Street skaters who ride wide decks need a skateboard truck: the metal unit under each end of the board that carries two wheels and turns the rider's lean into steering. They ride pavement, ramps and ledges, and slide the truck itself along rails and concrete edges. They want calm steering, a return to straight when they stand level, and a stiffness they can set with a pocket skate tool and that stays set. Trucks live outdoors in dust and rain, and land hard.

A small brand will sell about 40,000 a year as a mid-priced product. Cost matters, but a broken truck hurts somebody, so strength comes first. Deck screws, wheels and bearings are sold separately.

| Need | Target or limit |
|---|---|
| Deck | 9 inch wide; axle 228.6 mm long, within 1 mm |
| Deck holes | 41.3 x 54.0 mm and 41.3 x 63.5 mm patterns, 10-32 screws |
| Wheels | 52 to 56 mm diameter, about 32 mm wide; two 608 bearings (8 x 22 x 7 mm) with a 10 mm spacer |
| Axle ends | 5/16-24 UNF, for common spare nuts |
| Skate tool | 1/2 and 9/16 inch sockets |
| Deck face to axle centre | 48 to 60 mm |
| Mass, without wheels | 450 g at most |
| Steer at 10° of deck lean | 5 to 10° |
| Lean each way, no metal touching metal | 15° at least |
| Fasteners below the grinding face | 2 mm at least, at any ridden setting |
| Landing, down on the axle | 2,000 N, no permanent bend |
| Slide, along the axle | 500 N, no permanent bend |
| Knock on a ledge, along the board | 1,000 N, no permanent bend |

# The design

## What the lean has to do

The deck leans while the wheels hold the axle level. If the axle carrier (the hanger) swings about a line inclined to the deck, the axle must also yaw: tan(steer) = tan(axis angle) x sin(lean). The target of 5 to 10° of steer at 10° of lean allows an axis between about 27 and 45°.

I hold the hanger at two places: a ball-ended pivot in a soft cup, and a yoke clamped between two urethane bushings on a bolt, the kingpin. The ball's centre is 13.4 mm above the baseplate's deck face and the yoke's centre is 40.2 mm above it, 35.8 mm further along the board. The axis is therefore atan(26.7 / 35.8) = 37° from the deck, and 10° of lean gives 7.4° of steer.

The kingpin leans 15° towards the pivot. That sets it 68° from the steering axis, where an upright one would be at 53°, so more of the swing squeezes the bushings and less of it twists them.

| Choice | Sized at the brief's limits | Result |
|---|---|---|
| Axis at 37° | 7.4° of steer at 10° of lean | Kept |
| Axis at 50° | 11.7° of steer | Over the 10° limit |
| Urethane bushings | 13 mm under the yoke, 10 mm above | Kept |
| Coil spring under the yoke | Three turns of 3.5 mm wire are solid at 10.5 mm, leaving 2.5 mm; at 15° of lean the coil's edge needs 3.1 mm | Goes solid |
| Through axle, cast in | No deep bore | Kept |
| Through axle, pressed in | An 8 mm hole 160 mm deep, 20 diameters | Slow drilling on every hanger |
| Two short stubs | Leaving out 100 mm of rod saves about 26 g net | Two seats to align, worth it only if the truck weighs over 450 g |

## Fitting the wheels and staying low

Each stub takes two 1 mm washers, 24 mm of bearings and spacer, and a thin nut. Stubs of 34.3 mm hold these, which leaves a hanger 160 mm wide.

The axle centre is 54 mm from the baseplate's deck face. A 3 mm riser pad makes that 57 mm from the deck, so a 56 mm wheel has 29 mm above it. The pad costs a little height, for a reason given in the check.

## A kingpin stack that hides below the grind

The hanger's round back is the grinding face, 67.3 mm above the deck. Its crown is centred 0.8 mm higher than the axle, as a back 0.5 mm lower would leave only 1.9 mm over the nut at its loosest. Everything on the kingpin must stay below it, so the stack is short: a 1.5 mm dished washer, the lower bushing, the yoke's 4.5 mm web, the upper bushing, a 1.2 mm dished washer and a 7 mm locknut. The 9/16 inch socket points to a 3/8-24 thread.

Both bushings are moulded 0.4 mm taller than they sit, which preloads them. One turn of the nut is 1.06 mm, shared between the two. Half a turn looser leaves about 0.14 mm on each; two turns tighter gives about 1.5 mm. The nut's nylon ring holds the setting.

The yoke's opening is 16 mm round a 9.5 mm kingpin, so the yoke can rock. A scoop in the hanger gives the washer and a socket room. Its back wall leaves only about 1 mm of aluminium over the axle. That stays open: so thin a skin may fill badly in the die or crack. Sample castings, cut open and loaded, must prove it, or a smaller upper washer must let the scoop's back move away from the axle.

## Where a landing goes

The axle lies between the two supports, so the pivot takes 2,000 x 22.8 / 35.8 = 1,270 N and the yoke 730 N.

- **Axle.** With 1,000 N on each wheel, 13.5 mm outside its support: 13,500 Nmm / 49.1 mm³ = 275 MPa. All on one wheel doubles this to 550 MPa, against about 900 MPa yield.
- **Hanger.** Inboard of its tapered ends, 46 mm out, the beam holds at least an oval 19 mm wide and 22 mm deep. With the whole landing on one wheel: 2,000 x 47 / 903 = 104 MPa, against about 160 MPa. An 18 mm round would stand only a shared landing: 82 MPa with 1,000 N on each wheel, but 164 MPa with all of it on one. Nearer the middle the bending grows, and the web and yoke deepen the beam; the landing test must show that they deepen it enough.
- **Pivot cup.** 1,270 N / 109 mm² = 11.6 MPa on the urethane.
- **Kingpin.** A ledge knock at axle height is levered about the pivot: 1,000 x 40.6 / 26.7 = 1,520 N. Acting 16.75 mm above the tower, it gives 25,500 / 84.8 = 300 MPa, against about 900 MPa.
- **Slide.** 500 N at the tread of a 56 mm wheel gives 500 x 28 / 49.1 = 285 MPa in the axle.

## Making 40,000 a year

Two die castings carry most of the shape. At this volume their dies are worth having, and the scoop, yoke seats and ball come out of the die formed. The price is pores and low ductility: a heat-treated gravity casting would bend further before it broke. Thick places are therefore cored, such as the hanger's leg and the baseplate's ridge.

| Piece | Material | Process | What it asks of the shape |
|---|---|---|---|
| Baseplate | Aluminium A380 | Die-cast; deck face milled, holes drilled, bores sized; black powder coat | Drafted ridge, pockets in the deck face |
| Hanger | Aluminium A380 | Die-cast round the axle, ends faced, tumbled, left raw | Draft, fillets, cored leg |
| Axle | 42CrMo4 steel | Ends cold-extruded, threads and knurl rolled, hardened, journals ground, blackened | Reduced thread blanks |
| Kingpin | 23MnB4 steel | Cold-headed, splines and thread rolled, hardened to grade 8, zinc plated | Small head |
| Bushings | TPU, 92 Shore A | Injection moulded | Parting 2 or 2.5 mm from the wide end, tapers |
| Pivot cup | TPU | Injection moulded, gated at its tip | Near-even wall |
| Riser pad | TPU, 92 Shore A | Die-cut from 3 mm sheet | Flat, with plain holes |
| Cup washers | DC01 steel | Blanked, dished, pierced, coated black | 2 mm inside bend |
| Axle washers | DC01 steel | Stamped, tumbled, blackened | Ring wider than its thickness |

The thin nylon-insert locknuts are bought: one 3/8-24 and two 5/16-24.

## Fixing it to the deck

The flange is 74 x 52.5 x 5.5 mm, with about 2.5 mm of metal outside its holes. Eight 5.2 mm holes serve both deck patterns, since the shorter pattern shares a row with the longer. The riser pad has the same outline and holes, and the deck screws clamp it between baseplate and deck. The kingpin goes in from the deck side; splines stop it turning, and its head sits over 4 mm inside the deck face. Changing a kingpin means taking the truck off the deck.

## Putting it together

1. Cast the hanger round the axle.
2. Press the kingpin into the baseplate and push in the pivot cup.
3. Slide on the lower washer and lower bushing.
4. Lower the hanger over the kingpin and guide its pivot into the cup.
5. Add the upper bushing, washer and nut, and set the preload.
6. Put two washers and a nut on each stub.
7. Lay the riser pad against the baseplate's deck face, where the deck screws will hold it.

## Checked against the brief

| Target | Verdict |
|---|---|
| Axle length | Met: 228.6 mm |
| Deck holes | Met: both patterns |
| Wheels and axle threads | Met; only 3.3 mm of the outer bearing's 7 mm is on full journal, the rest is over the thread and its run-out |
| Skate tool | Met: 1/2 and 9/16 inch nuts |
| Axle height | Met: 57 mm, with the riser pad |
| Mass | About 420 g estimated, with the riser pad; to be weighed |
| Steer at 10° of lean | Met: 7.4° |
| 15° of lean, metal clear | Not shown yet: about 0.5 mm left between the upper washer's rim and the scoop, two turns tight and with the washer's play taken up, but casting tolerance and the yoke's sinking under the rider still have to be taken off; if nothing remains, the washer must shrink |
| Fasteners 2 mm below the grind | Met: 2.9 mm as set, 2.4 mm half a turn looser |
| Landing | To be tested: with all of it on one wheel, the axle at 550 MPa and the beam at 104 MPa pass; the beam nearer the middle and the cup's urethane are unproven |
| Slide | To be tested: axle at 285 MPa |
| Ledge knock | To be tested: kingpin passes, the casting's toughness is unproven |
| Return to straight | To be tested: half a turn looser, only 0.14 mm of squeeze centres the hanger, and urethane takes a set; if play appears, the bushings must be moulded taller |
| Dust and rain | Missed as drawn: the blackened axle, axle washers and nuts will rust, and need zinc plating or a like coat |
| Mid-priced | Not costed; dies and pieces have to be priced at 40,000 a year before release |

The wheel can meet the deck before the metal runs out of room. With the baseplate straight on the deck, a 56 mm wheel's outer edge, 109 mm from the middle, would touch at asin(26 / 109) = 14° of lean. On the 3 mm riser pad it touches at asin(29 / 109) = 15.4°. A wheel that touches can stop dead and throw the rider, so the pad comes with every truck, and the deck screws grow by 3 mm. Whether the bushings at their loosest stop a heavy rider short of that angle has to be tested; if they don't, the pad must grow, to 6 mm at most within the brief's axle height.

## One-wheel landings and wheels that bite

The lean test with a heavy rider on the loosest bushings, the landing tests on one wheel and on two, and the slide and ledge tests all hold up release. So do the thin skin over the axle, the upper washer's clearance, the return to straight, the coat against rust and the costing.

design.py (build123d, millimetres) builds the pieces and their assembly, and ends with product, the parts list, where each made piece names the folder of its shop programs. Its other words: bodies: what moves as one, the first standing still; joins: how the copies of a body hold; joints: a tree, each at 0 in the pose drawn; holds_by: the pair that keeps a setting, or hand, or load; order: each copy with the way it comes from, and how far; show: about six seconds of the product at work; stands: false if it is held, hung or bolted down; mounted: what a wall, door or bench holds; comes_out: pulls right out; bends: pressed aside as the other moves; part_of: the larger machine; carries: the load of its use; yearly: how many are made in a year; spec: the ratings, loads, sizes and flows of such a product.

FILE: design.py
"""Street skateboard truck with a traditional kingpin, standing on its riser pad."""
from math import cos, radians, sin, tan

from build123d import *


INCH = 25.4
UNF_PITCH = INCH / 24
ON_FLOOR = (Align.CENTER, Align.CENTER, Align.MIN)
CORNER_R = 0.6  # at the floor of the head pocket and of the flute

# Steering geometry. The hanger and the stack on the kingpin are measured from the tower's top, with z along the kingpin.
AXLE_HEIGHT = 54  # from the baseplate's deck face, as are the tower and the socket
KINGPIN_LEAN, TOWER_Y = 15, -19.3
AXLE_Y, AXLE_Z = 18.4, 36
TOWER_Z = AXLE_HEIGHT - AXLE_Z * cos(radians(KINGPIN_LEAN)) + AXLE_Y * sin(radians(KINGPIN_LEAN))
PIVOT_LEAN, SOCKET_Y, SOCKET_Z = 27, 19, 17
TOWER = Location((0, TOWER_Y, TOWER_Z), (-KINGPIN_LEAN, 0, 0))
SOCKET = Location((0, SOCKET_Y, SOCKET_Z), (PIVOT_LEAN, 0, 0))
PIVOT = TOWER.inverse() * SOCKET  # the socket, as the hanger sees it
SWING = 25
NUT_TURNS = (-2, 7)  # the kingpin nut, from tight to off its thread

# Baseplate
PLATE_W, PLATE_L, PLATE_T, PLATE_R, PLATE_DRAFT = 52.5, 74, 5.5, 3, 2
HOLE_D, HOLE_ROWS, OLD_PATTERN, NEW_PATTERN = 5.2, 41.3, 63.5, 54  # the standard deck patterns, for 10-32 screws
DECK_HOLES = [(x * HOLE_ROWS / 2, y * along) for x in (-1, 1) for y in (-1, 1) for along in (OLD_PATTERN / 2, NEW_PATTERN - OLD_PATTERN / 2)]
RIDGE_W, RIDGE_DRAFT, RIDGE_FILLET, EDGE_R = 23.5, 4, 3, 1
END_WALL = 6.5  # where the ridge's ends start to lean in
TOWER_TOP, BOSS_TOP = 10.2, 10.2  # from each bore's centre to the end of its face
DIP_Z, DIP_Y, STEP_Y, STEP_Z = 12, 1, -7.5, 17
KINGPIN_BORE, HEAD_SEAT, HEAD_POCKET_D = 9.6, 13.5, 16
CORE_W, CORE_DRAFT, CORE_R = 15, 3, 2  # pockets in the deck face that keep the walls even
CORES = [(-12.5, -7, 15), (-4.5, 11.5, 8), (29, 33.8, 8.5)]  # from y, to y, depth
CUP_D = 16
CUP_DEPTH, DRILL_POINT = 8.5, 118
PAD_T = 3  # the riser pad, which keeps a 56 mm wheel off the deck up to 15° of lean

# Hanger
HANGER_W, SHOULDER_D, END_TAPER = 160, 16, 15
RELIEF_D, RELIEF_DEPTH = 9.4, 0.5  # under the washers
CROWN_R, CROWN_Y, CROWN_Z = 9.6, 17.3, 36.5  # high enough to hide the kingpin nut at its loosest
YOKE_BOTTOM, YOKE_TOP, YOKE_FRONT, BELLY_Z = 12, 22, -15.5, 24.3
LOWER_SEAT, UPPER_SEAT, SEAT_D, OPENING_D = 14.5, 19, 24.2, 16
FACE_LEAN, WALL_DRAFT = 20, 5
FACE_BEND = [(3, 22.5), (-2, 21.5), (YOKE_FRONT - 1, YOKE_TOP)]  # the hollow sweep from the beam down to the yoke
WEB_LEAN, WEB_T, TAIL_R = 20, 5, 2.5
# Guide lines of the body from its middle outward, as (x, size). Nose and foot: the front wall's top and bottom edge.
NOSE_Y = [(0, YOKE_FRONT), (6, -15), (12, -13), (18, -9), (22, -3), (26, 1), (31, 3.8), (38, 5.8), (48, 7.2)]
NOSE_R = [(0, 1.3), (22, 1.3), (48, 2.6)]
ARCH = [(42, 23.5), (46, 23.5), (54, BELLY_Z)]  # deep enough for a landing on one wheel
FOOT_Z = [(0, YOKE_BOTTOM), (20, YOKE_BOTTOM), (23, 16.5), (26, 20.5), (30, 23.5), *ARCH]
FOOT_R = [(0, 2), (24, 2), (34, 2.5), (44, 4), (54, 8)]
# Heel and keel: the back of the lower seat, and the hollow between it and the web
HEEL_Y = [(0, 16), (8, 15), (14, 12), (20, 8), (26, 7), (34, 10), (44, 13.5), (54, 15.5)]
HEEL_Z = [(0, YOKE_BOTTOM), (10, YOKE_BOTTOM), (15, 13.5), (20, 18), (26, 24.5), *ARCH]
KEEL_Z = [(0, 29.5), (30, 29.5), *ARCH]
# Tail and toe: the top and bottom of the web's edge
TAIL_Z = [(0, 12), (4, 12), (15.5, 24), (42, 30), (54, 36.5)]
TOE_Z = [(0, 7), (4, 7), (15.5, 18.5), (42, BELLY_Z), (52, 26.8), (60, BELLY_Z)]
TOE_R = [(0, 2), (40, 2), (48, 3.5), (58, 8)]
# The scoop round the upper bushing, as ovals: z, half width, front y, back y. Its back clears the cup washer at the tightest setting.
SCOOP = [(UPPER_SEAT, 14, -12.2, 12.3), (20, 17, -12.6, 12.6), (23, 19.6, -13, 12.9), (28, 20.6, -13.3, 13.1), (37, 21.2, -13.8, 13.4), (47, 21.6, -14.3, 13.8)]
SCOOP_WIDEST_Y, SCOOP_EDGE_R = 2, 0.6
PIVOT_D, PIVOT_NECK = 11.8, 1.5
PIVOT_DEPTH = 4  # the ball's centre below the cup's rim
LEG_TOP, LEG_W, LEG_FRONT, LEG_FILLET = 31, 16, 7, 1.2  # where the leg grows out of the beam
# A die casting can't be solid here: the leg has a pocket below and a flute behind
LEG_CORE_Y, LEG_CORE_TOP, LEG_CORE_L, LEG_CORE_W = 20, 29, 6.5, 4.5
FLUTE_W, FLUTE_L, FLUTE_FLOOR = 3, 19, 1.8

# Axle: journals for 608 bearings, ends 5/16-24 UNF
AXLE_L, AXLE_D, AXLE_THREAD_L = 9 * INCH, 5 / 16 * INCH, 11
TIP_CHAMFER, RUN_OUT, NECK_CONE = 0.7, 1.2, 0.8
BURIED_D, BURIED_L, KNURL_L = 8, 156, 100  # the hanger is cast round the knurl
# Kingpin: 3/8-24 UNF x 2 inch, with splines under its head that bite into the tower
KINGPIN_D, KINGPIN_L, KINGPIN_THREAD_L = 3 / 8 * INCH, 2 * INCH, 16
HEAD_D, HEAD_H, HEAD_R = 14.5, 5, 1.5
SPLINE_D, SPLINE_L = 9.68, 13  # drawn plain, at the size they are rolled from; their crests rise to about 10

# The stack on the kingpin
DISH_HOLE, DISH_BEND, DISH_FLARE = 9.8, 2, 70  # the cup washers' insides
LOWER_DISH = dict(sheet=1.5, floor_d=22.5, rim_d=29.5, height=4.4)
UPPER_DISH = dict(sheet=1.2, floor_d=16.6, rim_d=23.4, height=3.8)
NUT_SEAT = 30.2
BUSHING_BORE, PRELOAD = 9.7, 0.4  # each is moulded taller than it sits
LOWER_BUSHING = dict(wide_d=24.8, narrow_d=23.8, band=2, height=LOWER_SEAT - LOWER_DISH["sheet"] + PRELOAD, edge_r=1.5)
UPPER_BUSHING = dict(wide_d=24, narrow_d=18.8, band=2.5, height=NUT_SEAT - UPPER_DISH["sheet"] - UPPER_SEAT + PRELOAD, edge_r=1.5)
CUP_L, CUP_GRIP = 12.4, 0.5  # the pivot cup is moulded larger than its socket, and the pivot keeps it in
CUP_SEAT, CUP_BORE = PIVOT_D + CUP_GRIP, 12.7  # as moulded: the socket closes both by the grip, and the seat then just fits the pivot

# Thin nylon-insert locknuts, and the axle washers
KINGPIN_NUT = dict(d=KINGPIN_D, flats=9 / 16 * INCH, hex_h=4.4, height=7)
AXLE_NUT = dict(d=AXLE_D, flats=INCH / 2, hex_h=3.6, height=6.4)
AXLE_NUT_X = 110.2  # as sold: run on only until the nylon meets the thread
WASHER_D, WASHER_BORE, WASHER_T = 11.5, 8.1, 1


def slope(degrees):
    return tan(radians(degrees))


def spot(place, y=0, z=0):
    """The point (y, z) of a tilted place, in the side view."""
    point = (place * Pos(0, y, z)).position
    return point.Y, point.Z


def baseplate_blank():
    """The flange and its ridge: kingpin tower, dip and pivot boss."""
    end, side = PLATE_L / 2 - END_WALL * slope(PLATE_DRAFT), PLATE_W / 2 - PLATE_T * slope(PLATE_DRAFT)
    root = (RIDGE_W / 2 - PLATE_T * slope(RIDGE_DRAFT), PLATE_T)
    with BuildPart() as plate:
        with BuildSketch(Plane.YZ) as profile:
            Polygon((-PLATE_L / 2, 0), (PLATE_L / 2, 0), (end, END_WALL), spot(SOCKET, BOSS_TOP), (SOCKET_Y - (SOCKET_Z - DIP_Z) / slope(PIVOT_LEAN), DIP_Z),
                    (DIP_Y, DIP_Z), (STEP_Y, STEP_Z), spot(TOWER, TOWER_TOP), spot(TOWER, -TOWER_TOP), (-end, END_WALL), align=None)
            fillet(profile.vertices().filter_by_position(Axis.Y, END_WALL + 1, AXLE_HEIGHT), 1.5 * EDGE_R)
            fillet(profile.vertices().filter_by_position(Axis.Y, 1, END_WALL + 1), RIDGE_FILLET)
        extrude(amount=PLATE_W, both=True)
        with BuildSketch(Plane.XZ) as front:
            Polygon((0, 0), (PLATE_W / 2, 0), (side, PLATE_T), root, (RIDGE_W / 2 - AXLE_HEIGHT * slope(RIDGE_DRAFT), AXLE_HEIGHT), (0, AXLE_HEIGHT), align=None)
            fillet(front.vertices().sort_by_distance(root)[0], RIDGE_FILLET)
            mirror(about=Plane.YZ)
        extrude(amount=PLATE_L, both=True, mode=Mode.INTERSECT)
        fillet([e for e in plate.edges() if abs(e.center().X) > side and 0 < e.center().Z < PLATE_T], PLATE_R)
        fillet([e for e in plate.edges() if e.center().Z > PLATE_T - 0.01 and abs(e.center().X) > 1 and is_crease(plate.part, e)], EDGE_R)
        # The pocket for the kingpin's head: square to the kingpin at its seat, oval at the deck
        seat = TOWER * Pos(0, 0, -HEAD_SEAT)
        with BuildSketch(seat * Rot(0, 0, 90)):
            Circle(HEAD_POCKET_D / 2)
        with BuildSketch(), Locations((0, seat.position.Y - seat.position.Z * slope(KINGPIN_LEAN) / 2)):
            Ellipse(HEAD_POCKET_D / 2 + 0.7, HEAD_POCKET_D / 2 + 2)
        loft(mode=Mode.SUBTRACT)
        fillet(plate.faces().sort_by_distance(seat.position)[0].edges(), CORNER_R)
        for y0, y1, depth in CORES:
            with BuildSketch(), Locations((0, (y0 + y1) / 2)):
                RectangleRounded(CORE_W, y1 - y0, CORE_R)
            extrude(amount=depth, taper=CORE_DRAFT, mode=Mode.SUBTRACT)
            fillet(plate.faces(Select.LAST).sort_by(Axis.Z)[-1].edges(), EDGE_R)
    return plate.part


def is_crease(part, edge):
    a, b = (face.normal_at(edge @ 0.5) for face in part.faces() if edge in face.edges())
    return a.get_angle(b) > 10


def socket_shape(d=CUP_D):
    """The drilled socket, and the outside of the pivot cup."""
    with BuildPart() as shape:
        with BuildSketch(Plane.XZ):
            Polygon((0, 0), (0, -CUP_DEPTH - CUP_D / 2 / slope(DRILL_POINT / 2)), (d / 2, -CUP_DEPTH), (d / 2, 0), align=None)
        revolve()
    return shape.part


def make_baseplate():
    with BuildPart() as plate:
        add(baseplate_blank())
        add(SOCKET * socket_shape(), mode=Mode.SUBTRACT)
        with Locations(TOWER):
            Hole(KINGPIN_BORE / 2)
        with Locations(*DECK_HOLES):
            Hole(HOLE_D / 2)
    return plate.part


def make_riser_pad():
    with BuildPart() as pad:
        with BuildSketch():
            RectangleRounded(PLATE_W, PLATE_L, PLATE_R)
        extrude(amount=PAD_T)
        with Locations(*DECK_HOLES):
            Hole(HOLE_D / 2)
    return pad.part


def guide(line, x, blend=3):
    """The size of a guide line at x, with its knees blended; the hanger is symmetric."""
    def straight(at):
        return next((a + (b - a) * (at - x0) / (x1 - x0) for (x0, a), (x1, b) in zip(line, line[1:]) if at <= x1), line[-1][1])
    return sum((8 - abs(k)) * straight(abs(x + blend * k / 8)) for k in range(-7, 8)) / 64


def on_crown(angle, r=CROWN_R):
    return Vector(CROWN_Y + r * cos(radians(angle)), CROWN_Z + r * sin(radians(angle)))


def on_web(z):
    """The point of the web's back at height z."""
    top = on_crown(WEB_LEAN)
    return Vector(top.X + (top.Y - z) * slope(WEB_LEAN), z)


FACE = Edge.make_bezier(on_crown(180 - FACE_LEAN), *FACE_BEND)


def rounded(before, corner, after, size):
    """Three spline poles that round a corner."""
    a, b = ((p - corner).normalized() * size for p in (before, after))
    return [corner + a * 0.73, corner + (a + b) * 0.27, corner + b * 0.73]


def spline(*poles):
    spans = len(poles) - 3
    return Edge.make_bspline(poles, [0, 0, 0, *range(spans + 1), spans, spans, spans], 3)


def hanger_section(x):
    """Across the axle at x: from the keel round the web, over the crown, down the face to the nose and back along the underside."""
    nose_y, nose_r, foot_z, foot_r, heel_y, heel_z, keel_z, tail_z, toe_z, toe_r = (
        guide(line, x) for line in (NOSE_Y, NOSE_R, FOOT_Z, FOOT_R, HEEL_Y, HEEL_Z, KEEL_Z, TAIL_Z, TOE_Z, TOE_R))
    reach = FACE.param_at_point(FACE.find_intersection_points(Axis((nose_y, 0, 0), (0, 1, 0)))[0])
    nose, tail, heel = FACE @ reach, on_web(tail_z), Vector(heel_y, heel_z)
    foot = Vector(nose_y + (nose.Y - foot_z) * slope(WALL_DRAFT), foot_z)
    toe = Vector(tail.X - (tail_z - toe_z) * slope(WALL_DRAFT), toe_z)
    lip = toe - Vector(toe_r + 1, 0)
    root = Vector(min(on_web(keel_z).X - WEB_T, lip.X - 0.5), max(keel_z, (keel_z + toe_z) / 2))
    keel = Vector((4 * heel_y + root.X) / 5, keel_z)
    crown = [on_crown(a, CROWN_R * 1.02) for a in range(WEB_LEAN + 10, 180 - FACE_LEAN, 20)]
    face = [FACE @ ((reach - nose_r / FACE.length) * k / 7) for k in range(8)]
    back = [root, lip, *rounded(lip, toe, tail, toe_r), *rounded(toe, tail, crown[0], TAIL_R), on_crown(WEB_LEAN), *crown[:3]]
    front = [*crown[3:], *face[:-1], *rounded(face[-1], nose, foot, nose_r), *rounded(nose, foot, heel, foot_r),
             heel + (foot - heel) / 10, heel, keel]
    top, bottom = (back[-1] + front[0]) / 2, keel + (root - keel) * 0.4
    return Plane.YZ.offset(x) * Wire([spline(bottom, *back, top), spline(top, *front, bottom)])


def oval(half_width, front, widest, back):
    """Two half ellipses that meet at their widest."""
    return Wire([Edge.make_bspline([(s * half_width, widest), (s * half_width, y), (0, y), (-s * half_width, y), (-s * half_width, widest)],
                                   [0, 0, 0, 1, 1, 2, 2, 2], 2, [1, 0.5 ** 0.5, 1, 0.5 ** 0.5, 1]) for s, y in ((1, back), (-1, front))])


def hanger_casting(stock=0):
    """The hanger without the axle's room; stock lengthens each end to a drafted face."""
    r, end, web_y = PIVOT_D / 2, HANGER_W / 2, on_web(LEG_TOP).X - WEB_T / 2
    with BuildPart() as hanger:
        # Beam, yoke and web
        add(Solid.make_loft([hanger_section(x) for x in range(-HANGER_W // 2 - 4, HANGER_W // 2 + 5, 2)]))
        # Leg and pivot
        add(Solid.make_loft([PIVOT * Pos(0, 0, PIVOT_NECK) * oval(r, -r, 0, r), Pos(0, 0, LEG_TOP) * oval(LEG_W / 2, LEG_FRONT, web_y, web_y + 2)]))
        fillet([e for e in hanger.edges(Select.NEW) if e.center().Y > SEAT_D / 2], LEG_FILLET)
        with Locations(PIVOT * Pos(0, 0, -PIVOT_DEPTH)):
            Cylinder(r, PIVOT_DEPTH + PIVOT_NECK, align=ON_FLOOR)
            Sphere(r, arc_size2=0, align=(Align.CENTER, Align.CENTER, Align.MAX))
        # Tapered ends
        with BuildSketch(Plane.XZ.offset(-AXLE_Y)), Locations((0, AXLE_Z)):
            taper = [(x, SHOULDER_D / 2 + (end - x) * slope(END_TAPER)) for x in (end + 0.8 * stock, end - 30)]
            Polygon((0, 0), (end + stock, 0), *taper, (end - 30, AXLE_HEIGHT), (0, AXLE_HEIGHT), align=None)
            mirror(about=Plane.YZ)
        revolve(axis=Axis((0, AXLE_Y, AXLE_Z), (1, 0, 0)), mode=Mode.INTERSECT)
        # Scoop, lower seat and the opening for the kingpin
        add(Solid.make_loft([Pos(0, 0, z) * oval(w, front, SCOOP_WIDEST_Y, back) for z, w, front, back in SCOOP]), mode=Mode.SUBTRACT)
        fillet([e for e in hanger.edges(Select.NEW) if e.center().Z > UPPER_SEAT + 1], SCOOP_EDGE_R)
        with BuildSketch(Plane.XZ) as seat:
            Polygon((0, YOKE_BOTTOM - 1), (SEAT_D / 2 + 0.4, YOKE_BOTTOM - 1), (SEAT_D / 2, LOWER_SEAT), (OPENING_D / 2, LOWER_SEAT),
                    (OPENING_D / 2 + 0.4, UPPER_SEAT + 1), (0, UPPER_SEAT + 1), align=None)
            fillet(seat.vertices().sort_by_distance((SEAT_D / 2, LOWER_SEAT))[0], 1)
        revolve(mode=Mode.SUBTRACT)
        # The leg's pocket and flute
        with BuildSketch(Plane.XY.offset(LEG_CORE_TOP)), Locations((0, LEG_CORE_Y)):
            SlotOverall(LEG_CORE_L, LEG_CORE_W, rotation=90)
        extrude(amount=-LEG_CORE_TOP, taper=-CORE_DRAFT, mode=Mode.SUBTRACT)
        fillet(hanger.faces().filter_by(Plane.XY).sort_by(Axis.Z)[-1].edges(), 1.2)
        with BuildPart(mode=Mode.SUBTRACT) as flute:
            for rise in (0, LEG_TOP):
                with BuildSketch(Pos(0, 0, rise) * PIVOT * Location((0, FLUTE_FLOOR, FLUTE_L / 2 - PIVOT_DEPTH), (90, 0, 90))):
                    SlotCenterToCenter(FLUTE_L - FLUTE_W, FLUTE_W + 2 * rise * slope(CORE_DRAFT))
            loft()
            fillet(flute.faces().sort_by(Axis.Z)[0].edges(), CORNER_R)
    return hanger.part


def axle_sleeves(length=5):
    """The tips of the sleeves that hold the axle in the die; each leaves a shallow ring round it."""
    tip = Solid.make_cone(RELIEF_D / 2, RELIEF_D / 2 + length * slope(CORE_DRAFT), length)
    return [AXLE_SEAT * Rot(turn, 0, 0) * Pos(0, 0, HANGER_W / 2 - RELIEF_DEPTH) * tip for turn in (180, 0)]


def make_hanger():
    with BuildPart() as hanger:
        add(hanger_casting())
        add(AXLE_SEAT * make_axle(), mode=Mode.SUBTRACT)
        add(axle_sleeves(), mode=Mode.SUBTRACT)
    return hanger.part


def thread_blank(d):
    """The radius from which a UNF thread is rolled."""
    return (d - 0.65 * UNF_PITCH) / 2


def threaded_end(d, tip, length):
    """The outline of a shank's end, as (r, z): a cone down to the thread's blank, the run-out, the thread and its chamfer."""
    start, blank = tip - length, thread_blank(d)
    return [(d / 2, start - RUN_OUT - NECK_CONE), (blank, start - RUN_OUT), (blank, start), (d / 2, start + 0.2), (d / 2, tip - TIP_CHAMFER), (d / 2 - TIP_CHAMFER, tip), (0, tip)]


def make_axle():
    with BuildPart() as axle:
        with BuildSketch(Plane.XZ):
            Polygon((0, 0), (AXLE_D / 2, 0), *threaded_end(AXLE_D, AXLE_L / 2, AXLE_THREAD_L), align=None)
            mirror(about=Plane.XZ)
        revolve()
        Cylinder(BURIED_D / 2, BURIED_L)
    return axle.part


def make_kingpin():
    with BuildPart() as pin:
        with BuildSketch(Plane.XZ):
            Polygon((0, -HEAD_H), (HEAD_D / 2, -HEAD_H), (HEAD_D / 2, 0), (KINGPIN_D / 2, 0), *threaded_end(KINGPIN_D, KINGPIN_L, KINGPIN_THREAD_L), align=None)
        revolve()
        fillet(pin.edges().sort_by(Axis.Z)[0], HEAD_R)
        Cylinder(SPLINE_D / 2, SPLINE_L, align=ON_FLOOR)
    return pin.part


def dish_line(sheet, floor_d, radius):
    """A face of a cup washer before its rim is trimmed: floor, bend and flare. radius tells the inside from the outside."""
    z = DISH_BEND + sheet - radius
    with BuildLine() as line:
        floor = Line((0, z), (floor_d / 2, z))
        bend = JernArc(floor @ 1, floor % 1, radius, DISH_FLARE)
        PolarLine(bend @ 1, 3 * DISH_BEND, DISH_FLARE)
    return line.wire()


def dish(sheet, floor_d, rim_d, height):
    outside, inside = (dish_line(sheet, floor_d, radius) for radius in (DISH_BEND + sheet, DISH_BEND))
    with BuildPart() as washer:
        with BuildSketch(Plane.XZ):
            with BuildLine():
                add([outside, inside])
                Line(outside @ 0, inside @ 0)
                Line(outside @ 1, inside @ 1)
            make_face()
        revolve()
        Cylinder(rim_d / 2, height, align=ON_FLOOR, mode=Mode.INTERSECT)
        Hole(DISH_HOLE / 2)
    return washer.part


def make_lower_cup_washer():
    return dish(**LOWER_DISH)


def make_upper_cup_washer():
    return dish(**UPPER_DISH)


def bushing(wide_d, narrow_d, band, height, edge_r):
    """Urethane, 92 Shore A: a short band, then a cone. The mould parts between them."""
    bore, draft = BUSHING_BORE / 2, slope(1)
    with BuildPart() as rubber:
        with BuildSketch(Plane.XZ) as section:
            Polygon((bore + height * draft, 0), (wide_d / 2 - band * draft, 0), (wide_d / 2, band), (narrow_d / 2, height), (bore, height), align=None)
            fillet([section.vertices().group_by(Axis.Y)[end].sort_by(Axis.X)[-1] for end in (0, -1)], edge_r)
        revolve()
    return rubber.part


def make_lower_bushing():
    return bushing(**LOWER_BUSHING)


def make_upper_bushing():
    return bushing(**UPPER_BUSHING)

def make_pivot_cup():
    depth = PIVOT_DEPTH - CUP_GRIP / 2  # the ball rests on the seat's floor
    with BuildPart() as cup:
        add(socket_shape(CUP_D + CUP_GRIP))
        split(bisect_by=Plane.XY.offset(-CUP_L))
        with Locations((0, 0, -depth)):
            Sphere(CUP_SEAT / 2, arc_size2=0, align=(Align.CENTER, Align.CENTER, Align.MAX), mode=Mode.SUBTRACT)
            Cone(CUP_SEAT / 2, CUP_BORE / 2, depth, align=ON_FLOOR, mode=Mode.SUBTRACT)
    return cup.part


def make_axle_washer():
    with BuildPart() as washer:
        Cylinder(WASHER_D / 2, WASHER_T, align=ON_FLOOR)
        Hole(WASHER_BORE / 2)
    return washer.part


def locknut(d, flats, hex_h, height):
    """Thin nylon-insert nut: a chamfered hexagon under a crown with six crimp marks."""
    # The nylon ring in the crown is drawn in one with the steel
    crown, corner = flats / 2 - 0.3, flats / 2 / cos(radians(30)) + 0.1
    bevel, ring = (corner - crown) * slope(30), d / 2 + 0.6
    with BuildPart() as nut:
        with BuildSketch(Plane.XZ) as section:
            Polygon((d / 2, 0), (crown, 0), (corner, bevel), (corner, hex_h - bevel), (crown, hex_h), (crown, height), (ring, height), (ring, height - 0.5), (d / 2, height - 0.5), align=None)
            fillet(section.vertices().sort_by_distance((crown, height))[0], 1.1)
        revolve()
        with BuildSketch():
            RegularPolygon(flats / 2, 6, major_radius=False)
        extrude(amount=height, mode=Mode.INTERSECT)
        with Locations((0, 0, height)), PolarLocations(crown - 0.7, 6):
            Box(2.4, 0.6, 0.6, rotation=(45, 0, 0), mode=Mode.SUBTRACT)
    return nut.part


def make_kingpin_nut():
    return locknut(**KINGPIN_NUT)

def make_axle_nut():
    return locknut(**AXLE_NUT)


AXLE_SEAT = Location((0, AXLE_Y, AXLE_Z), (0, 90, 0))
# The riser pad lies on the floor and lifts the rest
LIFT = Pos(0, 0, PAD_T)
RAISED_TOWER, RAISED_SOCKET = LIFT * TOWER, LIFT * SOCKET
STUBS = [RAISED_TOWER * AXLE_SEAT * Rot(turn, 0, 0) for turn in (180, 0)]

if __name__ == "__main__":
    axle_washer, axle_nut = make_axle_washer(), make_axle_nut()
    assembly = Compound(children=[
        LIFT * make_baseplate(),  # Baseplate-1
        Location() * make_riser_pad(),  # Riser pad-1
        RAISED_TOWER * Pos(0, 0, -HEAD_SEAT) * make_kingpin(),  # Kingpin-1
        RAISED_SOCKET * make_pivot_cup(),  # Pivot cup-1
        RAISED_TOWER * make_lower_cup_washer(),  # Lower cup washer-1
        RAISED_TOWER * Pos(0, 0, LOWER_DISH["sheet"]) * make_lower_bushing(),  # Lower bushing-1
        RAISED_TOWER * make_hanger(),  # Hanger-1
        RAISED_TOWER * AXLE_SEAT * make_axle(),  # Axle-1
        RAISED_TOWER * Pos(0, 0, UPPER_SEAT - PRELOAD) * make_upper_bushing(),  # Upper bushing-1
        RAISED_TOWER * Pos(0, 0, NUT_SEAT) * Rot(180, 0, 0) * make_upper_cup_washer(),  # Upper cup washer-1
        RAISED_TOWER * Pos(0, 0, NUT_SEAT) * make_kingpin_nut(),  # Kingpin nut-1
        *[stub * Pos(0, 0, HANGER_W / 2 + k * WASHER_T) * axle_washer for stub in STUBS for k in (0, 1)],  # Axle washer
        *[stub * Pos(0, 0, AXLE_NUT_X) * Rot(0, 0, 15) * axle_nut for stub in STUBS],  # Axle nut
    ])

# The hanger swings about the line from the pivot's ball to the middle of the yoke.
ball = (RAISED_SOCKET * Pos(0, 0, -PIVOT_DEPTH)).position
yoke = (RAISED_TOWER * Pos(0, 0, (LOWER_SEAT + UPPER_SEAT) / 2)).position
up_kingpin, up_pivot = TOWER.z_axis.direction, SOCKET.z_axis.direction


def thread(d, z0, z1, male=True):
    return {"male": male, "d": d, "pitch": UNF_PITCH, "from": [0, 0, z0], "to": [0, 0, z1]}


product = {
    "name": "Skateboard truck",
    "yearly": 40000,
    "part_of": "skateboard",
    "pieces": {
        "Baseplate": {"folder": "baseplate", "material": "aluminium A380", "finish": "black paint"},
        "Riser pad": {"folder": "riser_pad", "material": "TPU", "finish": "black plastic"},
        "Hanger": {"folder": "hanger", "material": "aluminium A380", "finish": "aluminium"},
        "Axle": {"folder": "axle", "material": "alloy steel 42CrMo4", "finish": "blackened steel",
                 "threads": [thread(AXLE_D, s * AXLE_L / 2, s * (AXLE_L / 2 - AXLE_THREAD_L)) for s in (-1, 1)]},
        "Kingpin": {"folder": "kingpin", "material": "bolt steel 23MnB4", "finish": "zinc steel", "threads": [thread(KINGPIN_D, KINGPIN_L - KINGPIN_THREAD_L, KINGPIN_L)]},
        "Pivot cup": {"folder": "pivot_cup", "material": "TPU", "finish": "black plastic"},
        "Lower cup washer": {"folder": "lower_cup_washer", "material": "steel DC01", "finish": "black paint"},
        "Upper cup washer": {"folder": "upper_cup_washer", "material": "steel DC01", "finish": "black paint"},
        "Lower bushing": {"folder": "lower_bushing", "material": "TPU", "finish": "#a5121b plastic"},
        "Upper bushing": {"folder": "upper_bushing", "material": "TPU", "finish": "#a5121b plastic"},
        "Axle washer": {"folder": "axle_washer", "material": "steel DC01", "finish": "blackened steel"},
        "Kingpin nut": {"bought": "thin nylon-insert locknut 3/8-24 UNF", "material": "steel", "finish": "blackened steel", "threads": [thread(KINGPIN_D, 0, KINGPIN_NUT["height"] - 0.5, False)]},
        "Axle nut": {"bought": "thin nylon-insert locknut 5/16-24 UNF", "material": "steel", "finish": "blackened steel", "threads": [thread(AXLE_D, 0, AXLE_NUT["height"] - 0.5, False)]},
    },
    "bodies": {
        "base": ["Baseplate-1", "Riser pad-1"],
        # Until wheels are fitted, the washers are free to turn and to slide 28 between shoulder and nut
        # With wheels, each axle nut is run 4 to 6 turns further on, and its nylon ring locks it there
        "hanger": ["Hanger-1", "Axle-1", "Axle nut-1", "Axle nut-2", *(f"Axle washer-{k}" for k in range(1, 5))],
        # The cup washer follows the nut without turning, only while the bushing presses it, and the yoke moves half as far
        "nut": ["Kingpin nut-1", "Upper cup washer-1"],
    },
    "joins": [["Kingpin-1", "Baseplate-1", "press"], ["Pivot cup-1", "Baseplate-1", "press"], ["Hanger-1", "Axle-1", "overmould"]],
    "joints": [
        {"name": "steer", "type": "hinge", "on": "base", "moves": "hanger", "at": ball, "axis": (yoke - ball).normalized(), "range": [-SWING, SWING],
         "holds_by": ["Lower bushing-1", "Hanger-1"]},
        # The nut's nylon ring keeps the setting. It is ridden from 2 turns tighter than drawn to half a turn looser.
        {"name": "preload", "type": "screw", "on": "base", "moves": "nut", "at": yoke, "axis": up_kingpin, "pitch": UNF_PITCH, "range": [360 * turns for turns in NUT_TURNS],
         "holds_by": ["Kingpin nut-1", "Kingpin-1"], "comes_out": True},
    ],
    "bends": [*([soft, "Hanger-1"] for soft in ("Lower bushing-1", "Upper bushing-1", "Pivot cup-1")), ["Upper bushing-1", "Upper cup washer-1"]],
    "order": [
        {"put": ["Baseplate-1"]},
        {"put": ["Kingpin-1"], "from": -up_kingpin, "travel": 70},
        {"put": ["Pivot cup-1"], "from": up_pivot, "travel": 20},
        {"put": ["Lower cup washer-1"], "from": up_kingpin, "travel": 40},
        {"put": ["Lower bushing-1"], "from": up_kingpin, "travel": 45},
        # The hanger isn't put on the axle: it is cast round it
        {"group": "cast hanger", "steps": [{"put": ["Axle-1"]}, {"put": ["Hanger-1"], "from": up_kingpin, "travel": 40}]},
        {"put": ["@cast hanger"], "path": [up_pivot * 4.7, up_kingpin * 50]},
        {"put": ["Upper bushing-1"], "from": up_kingpin, "travel": 110},
        {"put": ["Upper cup washer-1"], "from": up_kingpin, "travel": 120},
        {"put": ["Kingpin nut-1"], "from": up_kingpin, "travel": 130},
        *({"put": [name], "from": [side, 0, 0], "travel": 40} for side, names in (
            (-1, ["Axle washer-1", "Axle washer-2", "Axle nut-1"]), (1, ["Axle washer-3", "Axle washer-4", "Axle nut-2"])) for name in names),
        {"put": ["Riser pad-1"], "from": [0, 0, -1], "travel": 40},
    ],
    "show": [{"move": {"steer": SWING}, "seconds": 1.5}, {"move": {"steer": -SWING}, "seconds": 3}, {"move": {"steer": 0}, "seconds": 1.5}],
    "stands": False,
    "mounted": ["Baseplate-1", "Riser pad-1"],  # the deck screws go through both
    "carries": [{"on": ["Axle-1"], "newtons": 1000}],
    "spec": {"size": [2 * (AXLE_NUT_X + AXLE_NUT["height"]), PLATE_L, PAD_T + AXLE_HEIGHT + CROWN_Z - AXLE_Z + CROWN_R], "grams": 420,
             # A landing, a slide across the road, and a knock against a ledge
             "loads": [{"on": "Axle-1", "newtons": 2000, "way": [0, 0, -1]}, {"on": "Axle-1", "newtons": 500, "way": [1, 0, 0]},
                       {"on": "Hanger-1", "newtons": 1000, "way": [0, 1, 0]}]},
}
